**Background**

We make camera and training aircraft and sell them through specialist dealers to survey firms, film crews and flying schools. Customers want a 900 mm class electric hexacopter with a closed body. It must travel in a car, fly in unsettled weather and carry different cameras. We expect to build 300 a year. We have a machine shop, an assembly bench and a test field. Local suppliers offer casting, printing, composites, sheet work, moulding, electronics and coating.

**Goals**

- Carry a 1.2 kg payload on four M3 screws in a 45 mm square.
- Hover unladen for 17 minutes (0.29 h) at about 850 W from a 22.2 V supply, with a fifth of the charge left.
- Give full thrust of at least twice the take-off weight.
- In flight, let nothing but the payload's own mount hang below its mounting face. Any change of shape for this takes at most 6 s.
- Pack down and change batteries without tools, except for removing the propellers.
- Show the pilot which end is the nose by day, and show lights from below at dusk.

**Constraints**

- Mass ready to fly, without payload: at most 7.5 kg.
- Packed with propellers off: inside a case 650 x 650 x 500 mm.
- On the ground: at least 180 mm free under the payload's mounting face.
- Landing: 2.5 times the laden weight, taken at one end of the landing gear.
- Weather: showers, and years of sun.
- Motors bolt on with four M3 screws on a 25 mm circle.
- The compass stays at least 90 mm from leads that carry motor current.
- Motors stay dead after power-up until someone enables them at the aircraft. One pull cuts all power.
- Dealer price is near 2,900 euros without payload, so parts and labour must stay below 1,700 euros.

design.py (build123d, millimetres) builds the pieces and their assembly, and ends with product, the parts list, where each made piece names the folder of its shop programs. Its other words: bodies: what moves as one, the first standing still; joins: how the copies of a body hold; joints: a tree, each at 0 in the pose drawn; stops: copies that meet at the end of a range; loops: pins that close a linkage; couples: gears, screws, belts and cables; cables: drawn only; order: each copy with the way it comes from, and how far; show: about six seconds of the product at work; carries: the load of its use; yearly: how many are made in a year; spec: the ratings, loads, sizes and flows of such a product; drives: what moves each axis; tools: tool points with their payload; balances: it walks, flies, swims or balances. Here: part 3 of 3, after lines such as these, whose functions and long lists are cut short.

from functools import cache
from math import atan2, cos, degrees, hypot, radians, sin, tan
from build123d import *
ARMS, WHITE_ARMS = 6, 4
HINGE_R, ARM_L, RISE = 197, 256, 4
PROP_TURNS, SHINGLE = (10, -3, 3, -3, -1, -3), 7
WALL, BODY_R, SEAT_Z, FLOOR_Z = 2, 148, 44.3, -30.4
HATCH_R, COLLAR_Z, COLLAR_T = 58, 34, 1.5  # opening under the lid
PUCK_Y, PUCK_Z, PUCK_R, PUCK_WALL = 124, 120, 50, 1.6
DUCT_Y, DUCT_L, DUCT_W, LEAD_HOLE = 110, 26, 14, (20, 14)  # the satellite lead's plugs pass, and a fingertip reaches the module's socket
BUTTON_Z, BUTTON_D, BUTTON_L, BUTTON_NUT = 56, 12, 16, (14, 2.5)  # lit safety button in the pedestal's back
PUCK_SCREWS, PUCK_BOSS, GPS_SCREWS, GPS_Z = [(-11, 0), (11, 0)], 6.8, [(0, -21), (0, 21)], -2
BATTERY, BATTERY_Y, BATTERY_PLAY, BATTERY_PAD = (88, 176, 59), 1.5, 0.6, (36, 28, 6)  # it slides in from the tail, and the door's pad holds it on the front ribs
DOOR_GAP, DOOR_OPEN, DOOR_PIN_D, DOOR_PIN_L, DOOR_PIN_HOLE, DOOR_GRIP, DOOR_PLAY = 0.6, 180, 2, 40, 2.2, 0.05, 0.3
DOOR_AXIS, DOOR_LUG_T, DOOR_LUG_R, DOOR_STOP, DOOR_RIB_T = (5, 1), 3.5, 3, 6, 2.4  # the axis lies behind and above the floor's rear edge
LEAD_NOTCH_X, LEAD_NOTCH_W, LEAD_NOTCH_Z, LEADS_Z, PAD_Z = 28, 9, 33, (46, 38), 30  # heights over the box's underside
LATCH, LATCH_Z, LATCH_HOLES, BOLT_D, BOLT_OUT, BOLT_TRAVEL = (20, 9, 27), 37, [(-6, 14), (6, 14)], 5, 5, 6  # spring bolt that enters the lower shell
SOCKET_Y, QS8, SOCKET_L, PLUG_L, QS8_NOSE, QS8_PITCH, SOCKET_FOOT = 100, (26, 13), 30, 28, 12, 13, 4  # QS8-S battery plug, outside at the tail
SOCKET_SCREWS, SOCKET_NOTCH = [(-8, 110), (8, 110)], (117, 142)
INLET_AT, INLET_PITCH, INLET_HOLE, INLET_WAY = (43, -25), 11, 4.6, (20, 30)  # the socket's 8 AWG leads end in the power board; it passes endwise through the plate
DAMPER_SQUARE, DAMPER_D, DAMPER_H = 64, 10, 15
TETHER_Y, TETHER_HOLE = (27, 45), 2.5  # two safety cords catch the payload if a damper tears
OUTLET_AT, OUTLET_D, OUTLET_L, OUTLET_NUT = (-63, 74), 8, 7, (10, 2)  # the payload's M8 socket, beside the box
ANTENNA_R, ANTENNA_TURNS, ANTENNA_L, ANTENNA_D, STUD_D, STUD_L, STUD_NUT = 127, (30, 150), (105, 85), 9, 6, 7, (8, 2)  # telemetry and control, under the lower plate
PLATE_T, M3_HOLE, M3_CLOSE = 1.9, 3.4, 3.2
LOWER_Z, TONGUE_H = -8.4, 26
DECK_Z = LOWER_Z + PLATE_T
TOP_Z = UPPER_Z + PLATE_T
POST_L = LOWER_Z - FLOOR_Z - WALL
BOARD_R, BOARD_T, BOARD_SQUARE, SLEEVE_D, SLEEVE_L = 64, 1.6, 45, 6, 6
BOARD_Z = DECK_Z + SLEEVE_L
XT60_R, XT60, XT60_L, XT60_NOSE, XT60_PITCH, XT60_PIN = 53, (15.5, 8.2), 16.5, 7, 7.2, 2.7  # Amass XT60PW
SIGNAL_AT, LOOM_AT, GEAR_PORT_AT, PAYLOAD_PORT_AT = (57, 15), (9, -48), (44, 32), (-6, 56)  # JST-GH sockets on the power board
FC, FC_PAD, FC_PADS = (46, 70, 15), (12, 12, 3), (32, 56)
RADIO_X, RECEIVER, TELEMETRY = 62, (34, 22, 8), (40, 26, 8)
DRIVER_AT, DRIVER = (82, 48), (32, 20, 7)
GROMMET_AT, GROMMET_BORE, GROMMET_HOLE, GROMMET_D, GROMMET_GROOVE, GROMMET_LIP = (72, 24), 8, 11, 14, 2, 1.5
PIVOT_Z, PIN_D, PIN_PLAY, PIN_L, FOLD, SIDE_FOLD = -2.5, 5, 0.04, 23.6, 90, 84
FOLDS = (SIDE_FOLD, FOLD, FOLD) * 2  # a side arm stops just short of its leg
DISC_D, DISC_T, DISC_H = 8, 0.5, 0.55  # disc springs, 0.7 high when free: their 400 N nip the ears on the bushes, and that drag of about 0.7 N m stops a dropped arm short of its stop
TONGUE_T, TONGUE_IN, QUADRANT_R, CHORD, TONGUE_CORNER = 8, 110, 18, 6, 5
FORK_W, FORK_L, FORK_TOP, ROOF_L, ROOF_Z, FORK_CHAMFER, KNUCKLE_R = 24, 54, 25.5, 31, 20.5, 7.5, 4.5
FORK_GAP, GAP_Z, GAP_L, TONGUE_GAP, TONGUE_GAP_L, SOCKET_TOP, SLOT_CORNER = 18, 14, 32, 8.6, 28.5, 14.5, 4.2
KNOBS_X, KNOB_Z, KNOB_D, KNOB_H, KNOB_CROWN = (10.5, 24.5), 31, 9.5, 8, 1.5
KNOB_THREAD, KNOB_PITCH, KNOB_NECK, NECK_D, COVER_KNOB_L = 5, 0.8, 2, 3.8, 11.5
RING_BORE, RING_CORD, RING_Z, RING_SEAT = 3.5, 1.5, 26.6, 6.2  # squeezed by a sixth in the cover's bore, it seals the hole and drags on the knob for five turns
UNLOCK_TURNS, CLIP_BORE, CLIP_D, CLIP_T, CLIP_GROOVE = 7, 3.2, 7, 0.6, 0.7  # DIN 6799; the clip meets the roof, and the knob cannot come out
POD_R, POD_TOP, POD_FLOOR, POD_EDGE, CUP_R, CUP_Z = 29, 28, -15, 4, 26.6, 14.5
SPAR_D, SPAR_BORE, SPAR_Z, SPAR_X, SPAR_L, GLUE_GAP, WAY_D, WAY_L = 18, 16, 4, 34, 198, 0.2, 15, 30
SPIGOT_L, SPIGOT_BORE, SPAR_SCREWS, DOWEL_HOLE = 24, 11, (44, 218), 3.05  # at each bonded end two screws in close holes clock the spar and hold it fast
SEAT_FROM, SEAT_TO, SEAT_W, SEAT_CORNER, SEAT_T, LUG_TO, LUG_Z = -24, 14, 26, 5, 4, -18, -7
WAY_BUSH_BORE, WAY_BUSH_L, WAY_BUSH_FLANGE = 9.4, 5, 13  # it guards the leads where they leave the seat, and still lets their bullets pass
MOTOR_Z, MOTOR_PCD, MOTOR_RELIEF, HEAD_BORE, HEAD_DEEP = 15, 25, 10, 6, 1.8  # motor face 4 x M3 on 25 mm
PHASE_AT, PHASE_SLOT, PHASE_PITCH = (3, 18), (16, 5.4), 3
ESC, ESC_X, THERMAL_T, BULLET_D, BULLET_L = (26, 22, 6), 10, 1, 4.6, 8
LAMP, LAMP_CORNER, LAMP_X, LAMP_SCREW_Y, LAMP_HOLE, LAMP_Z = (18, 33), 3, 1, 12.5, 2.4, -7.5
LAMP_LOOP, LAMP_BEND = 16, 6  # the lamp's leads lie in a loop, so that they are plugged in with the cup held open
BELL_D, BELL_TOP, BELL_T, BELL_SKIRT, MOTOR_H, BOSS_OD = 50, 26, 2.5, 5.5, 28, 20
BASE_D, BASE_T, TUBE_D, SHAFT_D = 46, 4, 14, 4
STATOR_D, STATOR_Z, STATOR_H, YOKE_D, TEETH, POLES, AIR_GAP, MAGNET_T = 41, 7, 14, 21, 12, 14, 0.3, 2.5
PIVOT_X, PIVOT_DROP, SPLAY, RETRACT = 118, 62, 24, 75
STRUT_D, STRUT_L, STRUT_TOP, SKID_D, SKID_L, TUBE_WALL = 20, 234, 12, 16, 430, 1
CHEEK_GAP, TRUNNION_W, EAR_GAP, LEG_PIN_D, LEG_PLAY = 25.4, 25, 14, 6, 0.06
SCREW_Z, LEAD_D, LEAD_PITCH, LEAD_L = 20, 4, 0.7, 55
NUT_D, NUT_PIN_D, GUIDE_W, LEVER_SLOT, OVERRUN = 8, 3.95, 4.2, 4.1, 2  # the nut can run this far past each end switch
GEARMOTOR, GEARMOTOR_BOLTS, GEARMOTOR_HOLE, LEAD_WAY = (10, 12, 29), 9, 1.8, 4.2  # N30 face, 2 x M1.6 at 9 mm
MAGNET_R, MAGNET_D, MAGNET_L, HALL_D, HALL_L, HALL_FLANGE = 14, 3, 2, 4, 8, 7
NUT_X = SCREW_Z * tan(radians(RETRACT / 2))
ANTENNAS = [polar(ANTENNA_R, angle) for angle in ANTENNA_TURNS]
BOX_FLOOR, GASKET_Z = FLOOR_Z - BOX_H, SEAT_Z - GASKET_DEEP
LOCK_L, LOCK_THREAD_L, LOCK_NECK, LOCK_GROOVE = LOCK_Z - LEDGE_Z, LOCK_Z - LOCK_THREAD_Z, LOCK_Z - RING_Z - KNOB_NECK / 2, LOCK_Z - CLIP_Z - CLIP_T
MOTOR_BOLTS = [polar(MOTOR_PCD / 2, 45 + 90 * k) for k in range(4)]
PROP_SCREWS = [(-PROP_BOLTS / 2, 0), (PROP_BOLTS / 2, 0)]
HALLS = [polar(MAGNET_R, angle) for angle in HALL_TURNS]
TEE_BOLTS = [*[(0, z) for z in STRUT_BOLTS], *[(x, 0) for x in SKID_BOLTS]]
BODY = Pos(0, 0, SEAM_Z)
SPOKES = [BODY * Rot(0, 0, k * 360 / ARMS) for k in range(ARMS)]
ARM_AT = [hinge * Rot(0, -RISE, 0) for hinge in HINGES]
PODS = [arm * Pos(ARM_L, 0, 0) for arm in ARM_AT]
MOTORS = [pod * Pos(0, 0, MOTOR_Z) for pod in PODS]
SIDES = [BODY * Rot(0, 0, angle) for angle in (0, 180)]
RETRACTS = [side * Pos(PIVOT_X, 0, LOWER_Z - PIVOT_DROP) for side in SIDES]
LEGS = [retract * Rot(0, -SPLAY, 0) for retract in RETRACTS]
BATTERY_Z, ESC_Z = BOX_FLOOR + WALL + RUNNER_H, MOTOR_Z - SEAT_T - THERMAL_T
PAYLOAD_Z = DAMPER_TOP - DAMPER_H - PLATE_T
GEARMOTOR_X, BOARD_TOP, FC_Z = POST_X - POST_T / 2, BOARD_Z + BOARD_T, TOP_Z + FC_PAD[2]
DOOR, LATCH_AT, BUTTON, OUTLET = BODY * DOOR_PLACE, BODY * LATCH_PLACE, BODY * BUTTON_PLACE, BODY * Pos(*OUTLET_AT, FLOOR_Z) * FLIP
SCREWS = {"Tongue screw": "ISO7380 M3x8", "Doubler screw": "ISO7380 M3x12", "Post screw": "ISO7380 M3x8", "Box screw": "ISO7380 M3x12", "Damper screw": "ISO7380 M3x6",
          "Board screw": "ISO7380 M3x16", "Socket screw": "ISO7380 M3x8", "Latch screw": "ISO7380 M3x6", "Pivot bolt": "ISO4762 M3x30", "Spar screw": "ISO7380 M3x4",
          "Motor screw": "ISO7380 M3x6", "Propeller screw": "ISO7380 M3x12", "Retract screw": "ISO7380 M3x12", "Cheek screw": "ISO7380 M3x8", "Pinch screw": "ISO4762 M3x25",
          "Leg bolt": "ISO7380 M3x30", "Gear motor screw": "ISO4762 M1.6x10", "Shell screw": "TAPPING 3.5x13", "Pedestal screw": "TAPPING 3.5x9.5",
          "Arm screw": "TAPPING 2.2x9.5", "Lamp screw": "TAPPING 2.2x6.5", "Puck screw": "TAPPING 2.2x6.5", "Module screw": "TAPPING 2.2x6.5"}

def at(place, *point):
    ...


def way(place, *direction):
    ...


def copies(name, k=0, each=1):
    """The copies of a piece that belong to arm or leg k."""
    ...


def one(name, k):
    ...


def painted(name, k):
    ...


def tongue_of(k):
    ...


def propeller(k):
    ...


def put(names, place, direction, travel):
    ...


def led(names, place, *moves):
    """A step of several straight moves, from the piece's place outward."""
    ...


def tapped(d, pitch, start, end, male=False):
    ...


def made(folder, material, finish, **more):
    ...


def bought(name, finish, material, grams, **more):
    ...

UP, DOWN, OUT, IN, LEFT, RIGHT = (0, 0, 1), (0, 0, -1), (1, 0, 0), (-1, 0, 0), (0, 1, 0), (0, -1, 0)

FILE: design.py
WHITE_PLASTIC, RED_PLASTIC, BLACK_ALLOY, CARBON = "#e4e8e4 plastic", "#a81f2d plastic", "black anodised", "#1c1c1e plastic"
ALLOY = "aluminium 6061-T6"
MOTOR = "brushless outrunner motor 4114 320 rpm/V 22.2 V 500 W"
GEAR_MOTOR = "gear motor N30 12 V 3 W 530 rpm with M4 lead screw"
SPRING_BOLT = f"spring bolt latch, {BOLT_D} mm bolt, {BOLT_TRAVEL} mm stroke"
MOTOR_PARTS = ("Motor base", "Motor stator", "Motor winding", "Motor bell", "Motor magnets")
LEG_NAMES = ("right", "left")

pieces = {
    "Upper shell": made("upper_shell", "ASA", WHITE_PLASTIC),
    "Lower shell": made("lower_shell", "ASA", WHITE_PLASTIC),
    "Lid": made("lid", "ASA", WHITE_PLASTIC),
    "Pedestal": made("pedestal", "ASA", WHITE_PLASTIC),
    "Puck base": made("puck_base", "ASA", WHITE_PLASTIC),
    "Puck cap": made("puck_cap", "ASA", WHITE_PLASTIC),
    "Belly box": made("belly_box", "ASA", WHITE_PLASTIC),
    "Battery door": made("battery_door", "ASA", WHITE_PLASTIC),
    "White arm top": made("arm_top", "PA6-GF30", WHITE_PLASTIC),
    "Red arm top": made("arm_top", "PA6-GF30", RED_PLASTIC),
    "White arm bottom": made("arm_bottom", "PA6-GF30", WHITE_PLASTIC),
    "Red arm bottom": made("arm_bottom", "PA6-GF30", RED_PLASTIC),
    "Lower plate": made("lower_plate", ALLOY, BLACK_ALLOY),
    "Upper plate": made("upper_plate", ALLOY, BLACK_ALLOY),
    "Payload plate": made("payload_plate", ALLOY, BLACK_ALLOY),
    "Hinge tongue": made("hinge_tongue", ALLOY, BLACK_ALLOY),
    "Side hinge tongue": made("side_hinge_tongue", ALLOY, BLACK_ALLOY),
    "Leg doubler": made("leg_doubler", ALLOY, BLACK_ALLOY),
    "Hinge fork": made("hinge_fork", ALLOY, BLACK_ALLOY, threads=[tapped(KNOB_THREAD, KNOB_PITCH, (x, 0, FORK_TOP), (x, 0, ROOF_Z)) for x in KNOBS_X]),
    "Hinge pin": made("hinge_pin", "stainless steel 303", "stainless steel"),
    "Hinge bush": made("hinge_bush", "acetal (POM)", "white plastic"),
    "Lock knob": made("lock_knob", "stainless steel 303", "blackened steel", threads=[tapped(KNOB_THREAD, KNOB_PITCH, (0, 0, -LOCK_NECK - KNOB_NECK), (0, 0, -LOCK_THREAD_L), True)]),
    "Cover knob": made("cover_knob", "stainless steel 303", "blackened steel", threads=[tapped(KNOB_THREAD, KNOB_PITCH, (0, 0, -KNOB_NECK), (0, 0, -COVER_KNOB_L), True)]),
    "Lid gasket": made("lid_gasket", "foam", "black foam"),
    "Joint seal": made("joint_seal", "foam", "black foam"),
    "Motor seat": made("motor_seat", ALLOY, BLACK_ALLOY),
    "Propeller plate": made("propeller_plate", ALLOY, BLACK_ALLOY),
    "Lamp lens": made("lamp_lens", "acrylic", "clear"),
    "Lamp board": made("lamp_board", "FR4", "green plastic"),
    "Power board": made("power_board", "FR4", "green plastic"),
    "Board sleeve": made("board_sleeve", "acetal (POM)", "white plastic"),
    "Damping pad": made("damping_pad", "foam", "dark grey foam"),
    "Battery pad": made("battery_pad", "foam", "dark grey foam"),
    "Retract cheek": made("retract_cheek", ALLOY, BLACK_ALLOY),
    "Retract post": made("retract_post", ALLOY, BLACK_ALLOY),
    "Retract block": made("retract_block", ALLOY, BLACK_ALLOY),
    "Leg pin": made("leg_pin", "stainless steel 303", "stainless steel"),
    "Lead nut": made("lead_nut", "brass C360", "brass"),
    "Thrust collar": made("thrust_collar", "brass C360", "brass"),
    "Leg trunnion": made("leg_trunnion", ALLOY, BLACK_ALLOY),
    "Tee half": made("tee_half", "PA6-GF30", "black plastic"),
    "Skid cap": made("skid_cap", "rubber EPDM", "black rubber"),
    "Spar": bought(f"carbon tube {SPAR_D} x {SPAR_BORE} x {SPAR_L}, cross-drilled", CARBON, "carbon fibre", 16),
    "Strut": bought(f"carbon tube {STRUT_D} x {STRUT_D - 2 * TUBE_WALL} x {STRUT_L}, cross-drilled", CARBON, "carbon fibre", 22),
    "Skid": bought(f"carbon tube {SKID_D} x {SKID_D - 2 * TUBE_WALL} x {SKID_L}, cross-drilled", CARBON, "carbon fibre", 31),
    "Anticlockwise propeller": bought("carbon propeller 17 x 5.5 CCW", CARBON, "carbon fibre", 28),
    "Clockwise propeller": bought("carbon propeller 17 x 5.5 CW", CARBON, "carbon fibre", 28),
    "Motor base": bought(MOTOR, BLACK_ALLOY, "aluminium", 18, threads=[tapped(3, 0.5, (x, y, 0), (x, y, BASE_T)) for x, y in MOTOR_BOLTS]),
    "Motor stator": bought(MOTOR, "steel", "electrical steel", 52),
    "Motor winding": bought(MOTOR, "copper", "copper", 28),
    "Motor bearing": bought(MOTOR, "steel", "bearing steel", 2),
    "Motor bell": bought(MOTOR, BLACK_ALLOY, "aluminium", 34, threads=[tapped(3, 0.5, (x, y, MOTOR_H), (x, y, BELL_TOP - BELL_T)) for x, y in PROP_SCREWS]),
    "Motor magnets": bought(MOTOR, "nickel", "neodymium", 24),
    "Speed controller": bought("potted brushless speed controller 40 A 22.2 V IP67 with bullet sockets", "#20304a plastic", "FR4", 17),
    "Thermal pad": bought("adhesive thermal pad 1 mm", "#8fa3b8 rubber", "silicone", 1),
    "Flight controller": bought("flight controller with gyros, accelerometers and barometer, 5 V 2.5 W", "#d8701c plastic", "ABS", 40),
    "Satellite and compass module": bought("GNSS and compass module 5 V 0.3 W", "#1f4f8f plastic", "FR4", 22),
    "Receiver": bought("2.4 GHz control receiver 5 V 0.5 W", "black plastic", "ABS", 12),
    "Telemetry radio": bought("868 MHz telemetry radio 5 V 0.5 W", "dark grey plastic", "ABS", 18),
    "Retract controller": bought("retract controller 12 V 2 A with end switch inputs and stall cut-out", "#20304a plastic", "FR4", 8),
    "Gear motor": bought(GEAR_MOTOR, "steel", "steel", 13, threads=[tapped(1.6, 0.35, (0, s * GEARMOTOR_BOLTS / 2, 0), (0, s * GEARMOTOR_BOLTS / 2, -3)) for s in (-1, 1)]),
    "Lead screw": bought(GEAR_MOTOR, "steel", "steel", 5, threads=[tapped(LEAD_D, LEAD_PITCH, (0, 0, 0.1), (0, 0, LEAD_L), True)]),
    # The end switches are Hall sensors: they see the leg's magnet, and nothing presses them.
    "End switch": bought("flanged Hall sensor, 5 V, 25 mT", "brass", "brass", 1),
    "Leg magnet": {"bought": f"MAGNET {MAGNET_D}x{MAGNET_L}"},
    "Battery": bought("lithium polymer battery 6S 22.2 V 14 Ah 15C with fuse, protection and thermistor", "#2b4c8c plastic", "lithium polymer", 1900),
    "Battery socket": bought("QS8 chassis socket 150 A on 8 AWG leads", "black plastic", "PA6", 20, threads=[
        tapped(3, 0.5, *[(y - SOCKET_Y - SOCKET_L, x, QS8[1] + z) for z in (SOCKET_FOOT, -3)]) for x, y in SOCKET_SCREWS]),
    "Battery plug": bought("QS8-S anti-spark plug 150 A", "black plastic", "PA6", 18),
    "Arm connector": bought("XT60PW board socket 30 A", "yellow plastic", "PA6", 4),
    "Arm plug": bought("XT60 plug 30 A", "yellow plastic", "PA6", 3),
    "Door latch": bought(SPRING_BOLT, "black plastic", "PA6", 5, threads=[tapped(3, 0.5, (x, -LATCH[1] / 2, z), (x, 5.5 - LATCH[1] / 2, z)) for x, z in LATCH_HOLES]),
    "Latch bolt": bought(SPRING_BOLT, "stainless steel", "stainless steel 303", 5),
    "Door pin": bought(f"stainless steel pin {DOOR_PIN_D} x {DOOR_PIN_L}", "stainless steel", "stainless steel 303", 1),
    "Safety button": bought("safety button with status lamp, 5 V, IP67, M12", "red plastic", "PA6", 5, threads=[tapped(BUTTON_D, 0.75, (0, 0, 0), (0, 0, -BUTTON_L), True)]),
    "Payload socket": bought("M8 panel socket, 6 pins, 30 V 2 A, with lead", "nickel", "brass", 4, threads=[tapped(OUTLET_D, 0.5, (0, 0, 0), (0, 0, -OUTLET_L), True)]),
    **{name: bought(f"{band} stud-mount antenna with coaxial lead", "black plastic", "TPE", grams, threads=[tapped(STUD_D, 0.75, (0, 0, 0), (0, 0, -STUD_L), True)])
       for name, band, grams in (("Telemetry antenna", "868 MHz", 8), ("Receiver antenna", "2.4 GHz", 6))},
    **{name: bought(f"panel nut M{d} x {pitch}", "nickel", "brass", grams, threads=[tapped(d, pitch, (0, 0, 0), (0, 0, high))])
       for name, d, pitch, (_, high), grams in (("Button nut", BUTTON_D, 0.75, BUTTON_NUT, 1.2), ("Payload socket nut", OUTLET_D, 0.5, OUTLET_NUT, 0.6), ("Antenna nut", STUD_D, 0.75, STUD_NUT, 0.5))},
    "Box post": bought("hexagon standoff M3 x 20", "aluminium", "aluminium", 1, threads=[tapped(3, 0.5, (0, 0, 0), (0, 0, POST_L))]),
    "Payload damper": bought(f"silicone bobbin mount {DAMPER_D} x {DAMPER_H}, M3 both ends", "dark grey rubber", "silicone", 3,
                             threads=[tapped(3, 0.5, (0, 0, 0), (0, 0, 4.5)), tapped(3, 0.5, (0, 0, DAMPER_H), (0, 0, DAMPER_H - 4.5))]),
    "Disc spring": bought(f"disc spring DIN 2093 {DISC_D} x {M3_CLOSE} x {DISC_T}", "stainless steel", "stainless spring steel 301", 0.2),
    "Knob clip": {"bought": f"DIN6799 {CLIP_BORE}", "finish": "stainless steel"},
    "Knob ring": {"bought": f"ORING {RING_BORE}x{RING_CORD}", "finish": "black rubber", "material": "rubber EPDM"},
    "Plate grommet": bought(f"rubber grommet {GROMMET_BORE} x {GROMMET_HOLE} x {GROMMET_GROOVE}", "black rubber", "rubber EPDM", 0.5),
    "Seat bush": bought(f"nylon cable bush {WAY_BUSH_BORE} x {SPIGOT_BORE} x {WAY_BUSH_L}", "black plastic", "PA6", 0.2),
    "Payload nut": {"bought": "CLINCH M3", "finish": "stainless steel"},
    **{name: {"bought": "ISO10511 M3", "finish": "stainless steel"} for name in ("Board nut", "Pivot nut", "Leg nut")},
    **{name: {"bought": size, "finish": "stainless steel"} for name, size in SCREWS.items()},
}

# Screws into metal take thread locker, and the lead screws grease; neither is drawn
bodies, joints, stops, joins, drives, loops, couples, cables = {"frame": ["Lower plate-1"]}, [], [], [], [], [], [], []
arm_steps, leg_steps, retract_steps = [], [], []

for k, (arm, motor, spoke) in enumerate(zip(ARM_AT, MOTORS, SPOKES)):
    n, top, bottom, tongue, fold = k + 1, painted("arm top", k), painted("arm bottom", k), tongue_of(k), FOLDS[k]
    fork, spar, seat, lock, clip = (one(name, k) for name in ("Hinge fork", "Spar", "Motor seat", "Lock knob", "Knob clip"))
    bushes, discs = copies("Hinge bush", k, 2), copies("Disc spring", k, 2)
    bodies[f"arm {n}"] = [fork, spar, seat, top, bottom, *discs, *copies("Spar screw", k, 4), *copies("Arm screw", k, 4), *copies("Motor screw", k, 4), *copies("Lamp screw", k, 2),
                          *copies("Motor bearing", k, 2), *[one(name, k) for name in ("Hinge pin", "Pivot bolt", "Pivot nut", "Cover knob", "Joint seal", "Thermal pad", "Speed controller",
                                                                                      "Seat bush", "Lamp lens", "Lamp board", *MOTOR_PARTS[:3])]]
    bodies[f"knob {n}"] = [lock, clip, one("Knob ring", k)]
    bodies[f"rotor {n}"] = [*[one(name, k) for name in (*MOTOR_PARTS[3:], "Propeller plate")], propeller(k), *copies("Propeller screw", k, 2)]
    # The lock knob holds the arm open or folded, in the tongue's notches. Between them the ears' drag on the bushes brakes it.
    joints += [{"name": f"fold {n}", "type": "hinge", "on": "frame", "moves": f"arm {n}", "at": at(arm, 0, 0, PIVOT_Z), "axis": way(arm, *LEFT), "range": [0, fold],
                "after": {f"lock {n}": UNLOCK_TURNS * 360}, "holds_by": [lock, tongue]},
               {"name": f"lock {n}", "type": "screw", "on": f"arm {n}", "moves": f"knob {n}", "at": at(arm, KNOBS_X[0], 0, KNOB_Z), "axis": way(arm, *UP),
                "pitch": KNOB_PITCH, "range": [0, UNLOCK_TURNS * 360]},
               {"name": f"rotor {n}", "type": "hinge", "on": f"arm {n}", "moves": f"rotor {n}", "at": at(motor, 0, 0, STATOR_Z), "axis": way(arm, *UP)}]
    stops += [*[{"joint": f"fold {n}", "at": angle, "between": [fork, tongue]} for angle in (0, fold)],
              {"joint": f"lock {n}", "at": 0, "between": [lock, tongue]}, {"joint": f"lock {n}", "at": UNLOCK_TURNS * 360, "between": [clip, fork]}]
    drives.append({"joint": f"rotor {n}", "by": [one("Motor stator", k), one("Motor magnets", k)], "rated": 0.5, "peak": 0.67, "speed": 5600 * 6})
    joins += [[spar, fork, "glue"], [spar, seat, "glue"], [one("Seat bush", k), seat, "press"], [one("Joint seal", k), top, "glue"], [one("Lamp lens", k), bottom, "glue"],
              [one("Thermal pad", k), seat, "glue"], [one("Speed controller", k), one("Thermal pad", k), "glue"],
              [one("Arm connector", k), "Power board-1", "solder"], [one("Arm plug", k), one("Arm connector", k), "press"], *[[bush, tongue, "press"] for bush in bushes]]
    # The supply pair is threaded from the fork to the pod, bullets first, before the speed controller goes on. It lies on one side of the tongue, so an arm comes off with its plug.
    arm_steps += [
        {"group": f"cup {n}", "steps": [{"put": [bottom]}, put(one("Lamp lens", k), arm, UP, 30), put(one("Lamp board", k), arm, UP, 30), put(copies("Lamp screw", k, 2), arm, UP, 30)]},
        {"group": f"knob {n}", "steps": [{"put": [lock]}, put(one("Knob ring", k), arm, DOWN, 25)]},
        {"group": f"arm {n}", "steps": [
            {"put": [fork]}, put(spar, arm, OUT, 30), put(seat, arm, OUT, 30), put(copies("Spar screw", 2 * k, 2), arm, RIGHT, 15), put(copies("Spar screw", 2 * k + 1, 2), arm, LEFT, 15),
            put(one("Seat bush", k), arm, OUT, 40), put(top, arm, UP, 50), put(one("Cover knob", k), arm, UP, 25), put(f"@knob {n}", arm, UP, 30), put(clip, arm, IN, 25),
            put([*[one(name, k) for name in MOTOR_PARTS], *copies("Motor bearing", k, 2)], arm, UP, 30), put(copies("Motor screw", k, 4), arm, DOWN, 30),
            put(one("Thermal pad", k), arm, DOWN, 30), put(one("Speed controller", k), arm, DOWN, 30), put(f"@cup {n}", arm, DOWN, 30),
            put(copies("Arm screw", k, 4), arm, DOWN, 30), put(one("Joint seal", k), arm, IN, 20)]},
        put(f"@arm {n}", arm, UP, 50), put(one("Hinge pin", k), arm, LEFT, 45), put(discs, arm, DOWN, 25), put(one("Pivot bolt", k), arm, LEFT, 45), put(one("Pivot nut", k), arm, RIGHT, 20),
        led(one("Arm plug", k), spoke, (XT60_NOSE + 1, 0, 0), (0, 0, XT60[1]), (-20, -35, 0), (0, 0, 40))]

for k, (name, retract, leg) in enumerate(zip(LEG_NAMES, RETRACTS, LEGS)):
    trunnion, strut, skid, nut, lead, gearmotor = (one(piece, k) for piece in ("Leg trunnion", "Strut", "Skid", "Lead nut", "Lead screw", "Gear motor"))
    cheeks, halves, caps, switches, collars = (copies(piece, k, 2) for piece in ("Retract cheek", "Tee half", "Skid cap", "End switch", "Thrust collar"))
    bolts, nuts = (copies(piece, k, len(TEE_BOLTS) + 1) for piece in ("Leg bolt", "Leg nut"))
    bodies[f"{name} leg"] = [trunnion, strut, skid, one("Leg magnet", k), one("Pinch screw", k), *halves, *caps, *bolts, *nuts]
    bodies[f"{name} nut"], bodies[f"{name} screw"] = [nut], [lead, *collars]
    joints += [{"name": f"{name} leg", "type": "hinge", "on": "frame", "moves": f"{name} leg", "at": at(retract, 0, 0, 0), "axis": way(retract, *RIGHT), "range": [0, RETRACT], "lifted": True},
               {"name": f"{name} nut", "type": "slide", "on": "frame", "moves": f"{name} nut", "at": at(retract, NUT_X, 0, SCREW_Z), "axis": way(retract, *IN),
                "range": [-OVERRUN, 2 * NUT_X + OVERRUN], "lifted": True},
               {"name": f"{name} screw", "type": "hinge", "on": "frame", "moves": f"{name} screw", "at": at(retract, GEARMOTOR_X, 0, SCREW_Z), "axis": way(retract, *OUT)}]
    loops.append({"between": [f"{name} leg", f"{name} nut"], "type": "slot", "at": at(retract, NUT_X, 0, SCREW_Z), "axis": way(retract, *LEFT), "along": way(retract, NUT_X, 0, SCREW_Z)})
    couples.append({"follows": f"{name} screw", "drive": f"{name} nut", "ratio": 360 / LEAD_PITCH, "between": [lead, nut]})
    drives.append({"joint": f"{name} leg", "by": [gearmotor, lead], "rated": 1.1, "peak": 2.6, "speed": 15})
    joins += [[strut, trunnion, "clamp"], *[[collar, lead, "glue"] for collar in collars], [one("Leg magnet", k), trunnion, "glue"], [one("Retract controller", k), "Lower plate-1", "glue"],
              *[[half, strut, "clamp"] for half in halves], *[[cap, skid, "press"] for cap in caps], *[[switch, cheeks[1], "glue"] for switch in switches]]
    retract_steps += [
        {"group": f"{name} retract", "steps": [
            {"put": [gearmotor, lead]}, put(collars[0], retract, OUT, 60), put(one("Retract post", k), retract, OUT, 60), put(copies("Gear motor screw", k, 2), retract, OUT, 60), put(collars[1], retract, OUT, 50),
            put(nut, retract, OUT, 20), put(trunnion, retract, (-NUT_X, 0, -SCREW_Z), 30), put(one("Leg magnet", k), retract, LEFT, 10), put(one("Leg pin", k), retract, LEFT, 35), put(cheeks[0], retract, RIGHT, 10),
            put(one("Retract block", k), retract, LEFT, 30), put(copies("Cheek screw", 2 * k, 4), retract, RIGHT, 15), put(cheeks[1], retract, LEFT, 10),
            put(copies("Cheek screw", 2 * k + 1, 4), retract, LEFT, 15), put(switches, retract, LEFT, 10)]},
        put(f"@{name} retract", retract, DOWN, 50), put(copies("Retract screw", k, 4), retract, UP, 40), put(one("Retract controller", k), retract, UP, 40)]
    leg_steps += [
        {"group": f"{name} leg", "steps": [
            {"put": [halves[0]]}, put(skid, leg, IN, 20), put(strut, leg, IN, 20), put(halves[1], leg, IN, 20), put(bolts[:-1], leg, OUT, 35), put(nuts[:-1], leg, IN, 15),
            put(caps[0], leg, RIGHT, 35), put(caps[1], leg, LEFT, 35)]},
        put(f"@{name} leg", leg, DOWN, 40), put(bolts[-1], leg, RIGHT, 35), put(nuts[-1], leg, LEFT, 15), put(one("Pinch screw", k), leg, LEFT, 35)]

# The battery door: a finger draws the spring bolt down, the door drops open, and the pack slides out while the payload stays on.
bodies["door"], bodies["latch"] = ["Battery door-1", "Door latch-1", "Battery pad-1", *copies("Latch screw", 0, 2)], ["Latch bolt-1"]
joints += [{"name": "door", "type": "hinge", "on": "frame", "moves": "door", "at": at(DOOR, 0, *DOOR_AXIS), "axis": way(DOOR, *IN), "range": [0, DOOR_OPEN],
            "after": {"latch": BOLT_TRAVEL}, "holds_by": ["Latch bolt-1", "Lower shell-1"]},
           {"name": "latch", "type": "slide", "on": "door", "moves": "latch", "at": at(LATCH_AT, 0, 0, LATCH[2]), "axis": way(DOOR, *DOWN), "range": [0, BOLT_TRAVEL],
            "holds_by": ["Latch bolt-1", "Door latch-1"]}]
stops += [{"joint": "door", "at": angle, "between": ["Battery door-1", "Belly box-1"]} for angle in (0, DOOR_OPEN)]

joins += [["Lid-1", "Upper shell-1", "snap"], ["Lid gasket-1", "Upper shell-1", "glue"], ["Puck cap-1", "Puck base-1", "glue"], ["Battery plug-1", "Battery socket-1", "press"],
          ["Receiver-1", "Upper plate-1", "glue"], ["Telemetry radio-1", "Upper plate-1", "glue"], ["Battery pad-1", "Battery door-1", "glue"], ["Door pin-1", "Belly box-1", "press"],
          *[[pad, other, "glue"] for pad in copies("Damping pad", 0, 4) for other in ("Upper plate-1", "Flight controller-1")],
          *[[nut, "Payload plate-1", "press"] for nut in copies("Payload nut", 0, 4)]]

order = [{"put": ["Lower plate-1"]}, put(copies("Plate grommet", 0, 2), BODY, UP, 10), put([tongue_of(k) for k in range(ARMS)], BODY, UP, 30), put(copies("Tongue screw", 0, ARMS), BODY, DOWN, 15),
         put(copies("Leg doubler", 0, 2), BODY, DOWN, 15), put(copies("Doubler screw", 0, ARMS), BODY, DOWN, 15),
         *[put(bush, arm, side, 10) for k, arm in enumerate(ARM_AT) for bush, side in zip(copies("Hinge bush", k, 2), (RIGHT, LEFT))],
         put(copies("Box post", 0, 4), BODY, DOWN, 15), put(copies("Post screw", 0, 4), BODY, UP, 15), put(copies("Board screw", 0, 4), BODY, DOWN, 20), put(copies("Board sleeve", 0, 4), BODY, UP, 20),
         {"group": "power board", "steps": [{"put": ["Power board-1"]}, put(copies("Arm connector", 0, ARMS), BODY, UP, 10)]},
         put("@power board", BODY, UP, 50), put(copies("Board nut", 0, 4), BODY, UP, 15), put("Battery socket-1", BODY, DOWN, 25), put(copies("Socket screw", 0, 2), BODY, UP, 15),
         {"group": "bowl", "steps": [{"put": ["Lower shell-1"]}, put("Payload socket-1", BODY, DOWN, 15), put("Payload socket nut-1", BODY, UP, 15)]},
         put("@bowl", BODY, DOWN, 40), put(["Telemetry antenna-1", "Receiver antenna-1"], BODY, DOWN, 35), put(copies("Antenna nut", 0, 2), BODY, UP, 15), *retract_steps,
         put("Upper plate-1", BODY, UP, 20), put(copies("Tongue screw", 1, ARMS) + copies("Tongue screw", 2, ARMS), BODY, UP, 15),
         put([*copies("Damping pad", 0, 4), "Receiver-1", "Telemetry radio-1"], BODY, UP, 15), put("Flight controller-1", BODY, UP, 15), *arm_steps,
         {"group": "puck", "steps": [{"put": ["Puck base-1"]}, put("Satellite and compass module-1", BODY, UP, 15), put(copies("Module screw", 0, 2), BODY, UP, 15), put("Puck cap-1", BODY, UP, 15)]},
         {"group": "top", "steps": [{"put": ["Pedestal-1"]}, put("@puck", BODY, UP, 15), put(copies("Puck screw", 0, 2), BODY, DOWN, 100), put("Safety button-1", BUTTON, UP, 25),
                                    led("Button nut-1", BUTTON, (0, 0, -BUTTON_L), (0, 70, 0)), put("Upper shell-1", BODY, DOWN, 50), put(copies("Pedestal screw", 0, 2), BODY, DOWN, 50)]},
         put("@top", BODY, UP, 60), put(copies("Shell screw", 0, 2 * ARMS), BODY, DOWN, 30), put("Lid gasket-1", BODY, UP, 10), put("Lid-1", BODY, UP, 20), *leg_steps,
         {"group": "mount", "steps": [{"put": ["Payload plate-1"]}, put(copies("Payload nut", 0, 4), BODY, UP, 10)]},
         {"group": "door", "steps": [{"put": ["Battery door-1"]}, put(["Door latch-1", "Latch bolt-1"], DOOR, LEFT, 15), put(copies("Latch screw", 0, 2), DOOR, RIGHT, 15), put("Battery pad-1", DOOR, RIGHT, 15)]},
         {"group": "belly", "steps": [{"put": ["Belly box-1"]}, put(copies("Payload damper", 0, 4), BODY, DOWN, 15), put(copies("Damper screw", 0, 4), BODY, UP, 70), put("@mount", BODY, DOWN, 15),
                                      put(copies("Damper screw", 1, 4), BODY, DOWN, 15), put("@door", DOOR, LEFT, 20), put("Door pin-1", DOOR, OUT, 45),
                                      put("Battery-1", BODY, UP, 70)]},  # the first pack is laid in from above; in use, packs slide through the door
         put("@belly", BODY, DOWN, 70), put(copies("Box screw", 0, 4), BODY, DOWN, 70),
         *[put(part, arm, UP, 20) for k, arm in enumerate(ARM_AT) for part in (propeller(k), one("Propeller plate", k), copies("Propeller screw", k, 2))],
         put("Battery plug-1", BODY, LEFT, 40)]


def cable(d, colour, *legs):
    """legs: (body, place, point, direction, point, direction, ...)."""
    return {"d": d, "finish": f"{colour} rubber", "through": [[body, at(place, *p), way(place, *v)] for body, place, *run in legs for p, v in zip(run[::2], run[1::2])]}


def up_to_driver(lane):
    """Through the grommet, and over into the sockets on top of a retract controller."""
    (x, y), ports, top = GROMMET_AT, DRIVER_AT[1] - DRIVER[1] / 2 + 3, DECK_Z + DRIVER[2]
    return (x + lane, y, LOWER_Z - 3), UP, (x + lane, y, top), UP, (x + 2 * lane, (y + ports) / 2, top + (ports - y) / 2), LEFT, (x + 3 * lane, ports, top), DOWN


# Supply rails
#   22.2 V, 42 A in hover with the payload and 140 A for seconds: battery, 8 AWG pair, 150 A QS8-S plug and socket, 8 AWG pair, shunt and planes of the power board.
#     Each rotor: 30 A fuse, XT60 plug, 14 AWG pair (23 A) over the hinge and through the spar, two bullets, 40 A speed controller, three 16 AWG phase leads with bullets.
#     Each lamp board: 17 mA by a pair of leads from its speed controller.
#     Payload: 2 A fuse on the power board, and a six-core lead that takes the supply and the flight controller's CAN bus to the M8 socket beside the mount.
#   12 V, 2 A: fused converter on the power board; a three-core lead takes it and the gear signal to each retract controller, which drives the gear motor (0.8 A) and reads both end switches.
#   5 V, 2 A: fused converter on the power board; the power loom takes it, with the current and voltage readings, to the flight controller, which feeds receiver, telemetry radio,
#     satellite module and the safety button's lamp. Each radio has a coaxial lead to its antenna.
#   Throttle signals: the signal loom from the flight controller to the power board, and from there a two-core lead to each speed controller.
#   Stop: the safety button switches the throttle outputs off, and they stay off after plugging in until it is pressed; its lamp shows the state. In flight the radio's motor cut does so.
#     The battery plug lies outside at the tail: it is put in last, with the door shut, and one pull cuts all power.
# Each arm's leads lie in a loop between the plates, which the fold draws out.
PLUG_END, PLUG_Z, ESC_END, ESC_MID, SOCKET_Z = XT60_R - 2 + 2 * XT60_L, BOARD_TOP + XT60[1] / 2, ARM_L + ESC_X - ESC[0] / 2, ESC_Z - ESC[2] / 2, BOARD_TOP + 2.2
PORT_Z, LANE, DRIVER_Z, WAY_END = FC_Z + FC[2] / 2, (TONGUE_T + FORK_GAP) / 4, DECK_Z + DRIVER[2] / 2, ARM_L + LUG_TO
for k, (spoke, arm, pod) in enumerate(zip(SPOKES, ARM_AT, PODS)):
    body = f"arm {k + 1}"
    for s, colour in ((1, "red"), (-1, "black")):
        z = PLUG_Z + 0.6 + 1.8 * s
        cables.append(cable(3.4, colour, ("frame", spoke, (PLUG_END, s * XT60_PITCH / 2, PLUG_Z), OUT, (102, 2 * s - 11, z), (1, -1.4, 0), (119, -33, z), OUT, (146, -13, z), (1, 0.6, 0), (HINGE_R - 12, -LANE, z), OUT),
                            (body, arm, (GAP_L - 6, 0.4 - LANE, z - 0.6), (1, 0.1, -0.05), (SPAR_X + 8, -3, z - 1.6), OUT, (WAY_END - 40, s * 1.9, 5.4), OUT, (WAY_END - 2, s * 1.9, 5.8), OUT,
                             (ESC_END - BULLET_L, s * (BULLET_D + 0.4) / 2, ESC_MID), OUT)))
    cables.append(cable(1.6, "white", ("frame", spoke, (SIGNAL_AT[0] + 3, SIGNAL_AT[1], SOCKET_Z), OUT, (100, 13, 6), OUT, (126, 31, 6), OUT, (158, 9, 6), OUT, (HINGE_R - 12, LANE, 5), OUT),
                        (body, arm, (GAP_L - 6, LANE - 0.5, SPAR_Z), OUT, (SPAR_X + 8, 3, 2), OUT, (WAY_END - 40, 0, 1.5), OUT, (ESC_END + 1.5, 0, ESC_Z - ESC[2] - 2), OUT)))
    for x, colour in ((-PHASE_PITCH, "red"), (0, "yellow"), (PHASE_PITCH, "black")):
        x += PHASE_AT[0]
        cables.append(cable(2.4, colour, (body, pod, (x, ESC[1] / 2, ESC_MID - 1), LEFT, (x, PHASE_AT[1], CUP_Z - 1), UP, (x, PHASE_AT[1] - 0.5, MOTOR_Z + STATOR_Z - 2), UP)))
    for y, colour in ((0.6, "red"), (-0.6, "black")):
        x, z = ESC_X + ESC[0] / 2 - 6, ESC_Z - ESC[2] - LAMP_BEND + y
        cables.append(cable(1, colour, (body, pod, (x, y, ESC_Z - ESC[2]), DOWN, (x, LAMP_BEND, z), LEFT, (x - LAMP_LOOP, LAMP_BEND, z), RIGHT, (x - LAMP_LOOP, -LAMP_BEND, z), RIGHT,
                                        (x + LAMP_BEND / 2, -LAMP_BEND, LAMP_Z + BOARD_T + y), LEFT, (LAMP_X + LAMP[0] / 2, y, LAMP_Z - 2), IN)))
for side, retract in zip(SIDES, RETRACTS):
    way_x, way_y = GROMMET_AT
    cables.append(cable(2, "orange", ("frame", side, (GEAR_PORT_AT[0] + 3, GEAR_PORT_AT[1], SOCKET_Z), OUT, (56, 41, 1), (0.5, 1, -0.2), (DRIVER_AT[0] - DRIVER[0] / 2, DRIVER_AT[1] + 3, DRIVER_Z + 1), OUT)))
    cables.append(cable(2, "red", ("frame", retract, (GEARMOTOR_X - GEARMOTOR[2] + 4, GEARMOTOR[1] / 2, SCREW_Z), LEFT),
                        ("frame", side, (way_x - 8, way_y, FLOOR_Z), UP, *up_to_driver(-1.8))))
    for (x, z), slot, lane in zip(HALLS, (11, 5), (2, 0.2)):
        cables.append(cable(1.5, "grey", ("frame", retract, (x, CHEEK_GAP / 2 + 0.1 + HALL_L, z), LEFT, (x - 7, way_y + 5, z + 7), (-1, 0, 1)),
                            ("frame", side, (way_x + slot, way_y, FLOOR_Z), UP, *up_to_driver(lane))))
QS8_Z = LOWER_Z - SOCKET_FOOT - QS8[1] / 2
for s, colour, height, radio in zip((1, -1), ("red", "black"), LEADS_Z, (TELEMETRY, RECEIVER)):
    x, y, z, bend = s * QS8_PITCH / 2, INLET_AT[1] + s * INLET_PITCH / 2, BOX_FLOOR + height, BOARD_Z - QS8_Z
    tail, reach = SOCKET_Y + SOCKET_L + PLUG_L, hypot(LEAD_NOTCH_X - x, QS8_Z - z) / 2
    cables.append(cable(6.2, colour, ("frame", BODY, (LEAD_NOTCH_X, BATTERY_Y + BATTERY[1] / 2, z), LEFT, (LEAD_NOTCH_X, tail, z), LEFT,
                                      ((LEAD_NOTCH_X + x) / 2, tail + reach, (z + QS8_Z) / 2), (x - LEAD_NOTCH_X, 0, QS8_Z - z), (x, tail, QS8_Z), RIGHT)))
    cables.append(cable(6.2, colour, ("frame", BODY, (x, SOCKET_Y, QS8_Z), RIGHT, (x - 1.5, y + INLET_AT[0] - bend - x + 1.5, QS8_Z), RIGHT, (INLET_AT[0] - bend, y, QS8_Z), OUT, (INLET_AT[0], y, BOARD_Z), UP)))
    cables.append(cable(3, "grey", ("frame", BODY, (s * LOOM_AT[0], -FC[1] / 2 - 2, PORT_Z), RIGHT, (s * LOOM_AT[0], LOOM_AT[1], PORT_Z - 13), DOWN, (s * LOOM_AT[0], LOOM_AT[1], BOARD_TOP + 4), DOWN)))
    cables.append(cable(2.4, "grey", ("frame", BODY, (s * (FC[0] / 2 + 2), 0, PORT_Z), (s, 0, 0), (s * (RADIO_X - radio[0] / 2), 0, TOP_Z + 6), (s, 0, 0))))
    x, y = ANTENNAS[s < 0]
    cables.append(cable(1.4, "black", ("frame", BODY, (s * (RADIO_X + 10), radio[1] / 2, TOP_Z + 4), LEFT, (0.85 * x, 0.85 * y, TOP_Z + 2), (x, y, -20), (x, y, LOWER_Z + STUD_L), DOWN)))
cables.append(cable(3, "black", ("frame", BODY, (-LOOM_AT[0], FC[1] / 2 + 2, PORT_Z), LEFT, (-LOOM_AT[0], HATCH_R, TOP_Z + 4), LEFT, (-4, DUCT_Y - 14, TOP_Z + 4), LEFT, (-4, DUCT_Y, 39), UP, (0, PUCK_Y, 90), UP, (0, PUCK_Y, PUCK_Z + GPS_Z - 4), UP)))
for x, colour in ((-1.2, "red"), (0, "white"), (1.2, "black")):  # the safety button's common, contact and lamp
    cables.append(cable(1, colour, ("frame", BODY, (LOOM_AT[0] + x, FC[1] / 2 + 2, PORT_Z), LEFT, (LOOM_AT[0] + x, HATCH_R, TOP_Z + 4), LEFT, (4 + x, DUCT_Y - 14, TOP_Z + 4), LEFT, (4 + x, DUCT_Y, 39), UP), ("frame", BUTTON, (2 * x, 0, -BUTTON_L), UP)))
cables.append(cable(3, "black", ("frame", BODY, (PAYLOAD_PORT_AT[0], PAYLOAD_PORT_AT[1] + 3, SOCKET_Z), LEFT, (-20, 78, 1), (-1, 0.5, -0.1), (-44, 84, DECK_Z), (-1, -0.1, -0.9),
                                 (-56, 79, -15.5), (-1, -0.7, -0.5), (*OUTLET_AT, FLOOR_Z + OUTLET_L), DOWN)))
for s in (-1, 1):  # the payload's safety cords
    near, far = (s * y for y in TETHER_Y)
    top, low = (0, (near + far) / 2, BOX_FLOOR + WALL + 1.2), (0, (near + far) / 2, PAYLOAD_Z - 5)
    cables.append(cable(1.2, "grey", ("frame", BODY, top, (0, s, 0), (0, far, BOX_FLOOR), DOWN, (0, far, PAYLOAD_Z), DOWN, low, (0, -s, 0), (0, near, PAYLOAD_Z), UP, (0, near, BOX_FLOOR), UP, top, (0, s, 0))))


def rotors(turns):
    """They are turned a little off the tangent for folding, so that neighbours pass each other."""
    return {f"rotor {k + 1}": turns * 360 * (-1) ** k + SHINGLE - PROP_TURNS[k] for k in range(ARMS)}


def gear(angle):
    return {f"{name} leg": angle for name in LEG_NAMES}


def arms(joint, values):
    return {f"{joint} {k + 1}": value for k, value in enumerate(values)}


product = {
    "name": "Shelled hexacopter, 900 mm",
    "yearly": 300,
    "pieces": pieces, "bodies": bodies, "joins": joins, "joints": joints, "stops": stops, "loops": loops, "couples": couples, "drives": drives, "cables": cables, "order": order,
    "balances": True,
    "tools": [{"on": "Payload plate-1", "at": at(BODY, 0, 0, PAYLOAD_Z), "payload_kg": 1.2}],
    "carries": [{"on": ["Payload plate-1"], "newtons": 12}],
    "show": [{"move": rotors(2), "light": True, "seconds": 1.2}, {"move": rotors(7) | gear(RETRACT), "seconds": 1.8, "steady": True}, {"move": rotors(11) | gear(0), "seconds": 1.5, "steady": True},
             {"move": arms("lock", [UNLOCK_TURNS * 360] * ARMS), "seconds": 0.4}, {"move": arms("fold", FOLDS), "seconds": 1},
             {"move": arms("lock", [0] * ARMS), "seconds": 0.3}, {"move": arms("lock", [UNLOCK_TURNS * 360] * ARMS), "seconds": 0.3},
             {"move": arms("fold", [0] * ARMS), "seconds": 0.8}, {"move": arms("lock", [0] * ARMS), "seconds": 0.4}],
    "spec": {"grams": 5800, "volts": 22.2, "watts": 850, "run_hours": 0.29, "mates": [["Motor seat-1", "PCD 25"], ["Payload plate-1", "holes 45"]]},
}
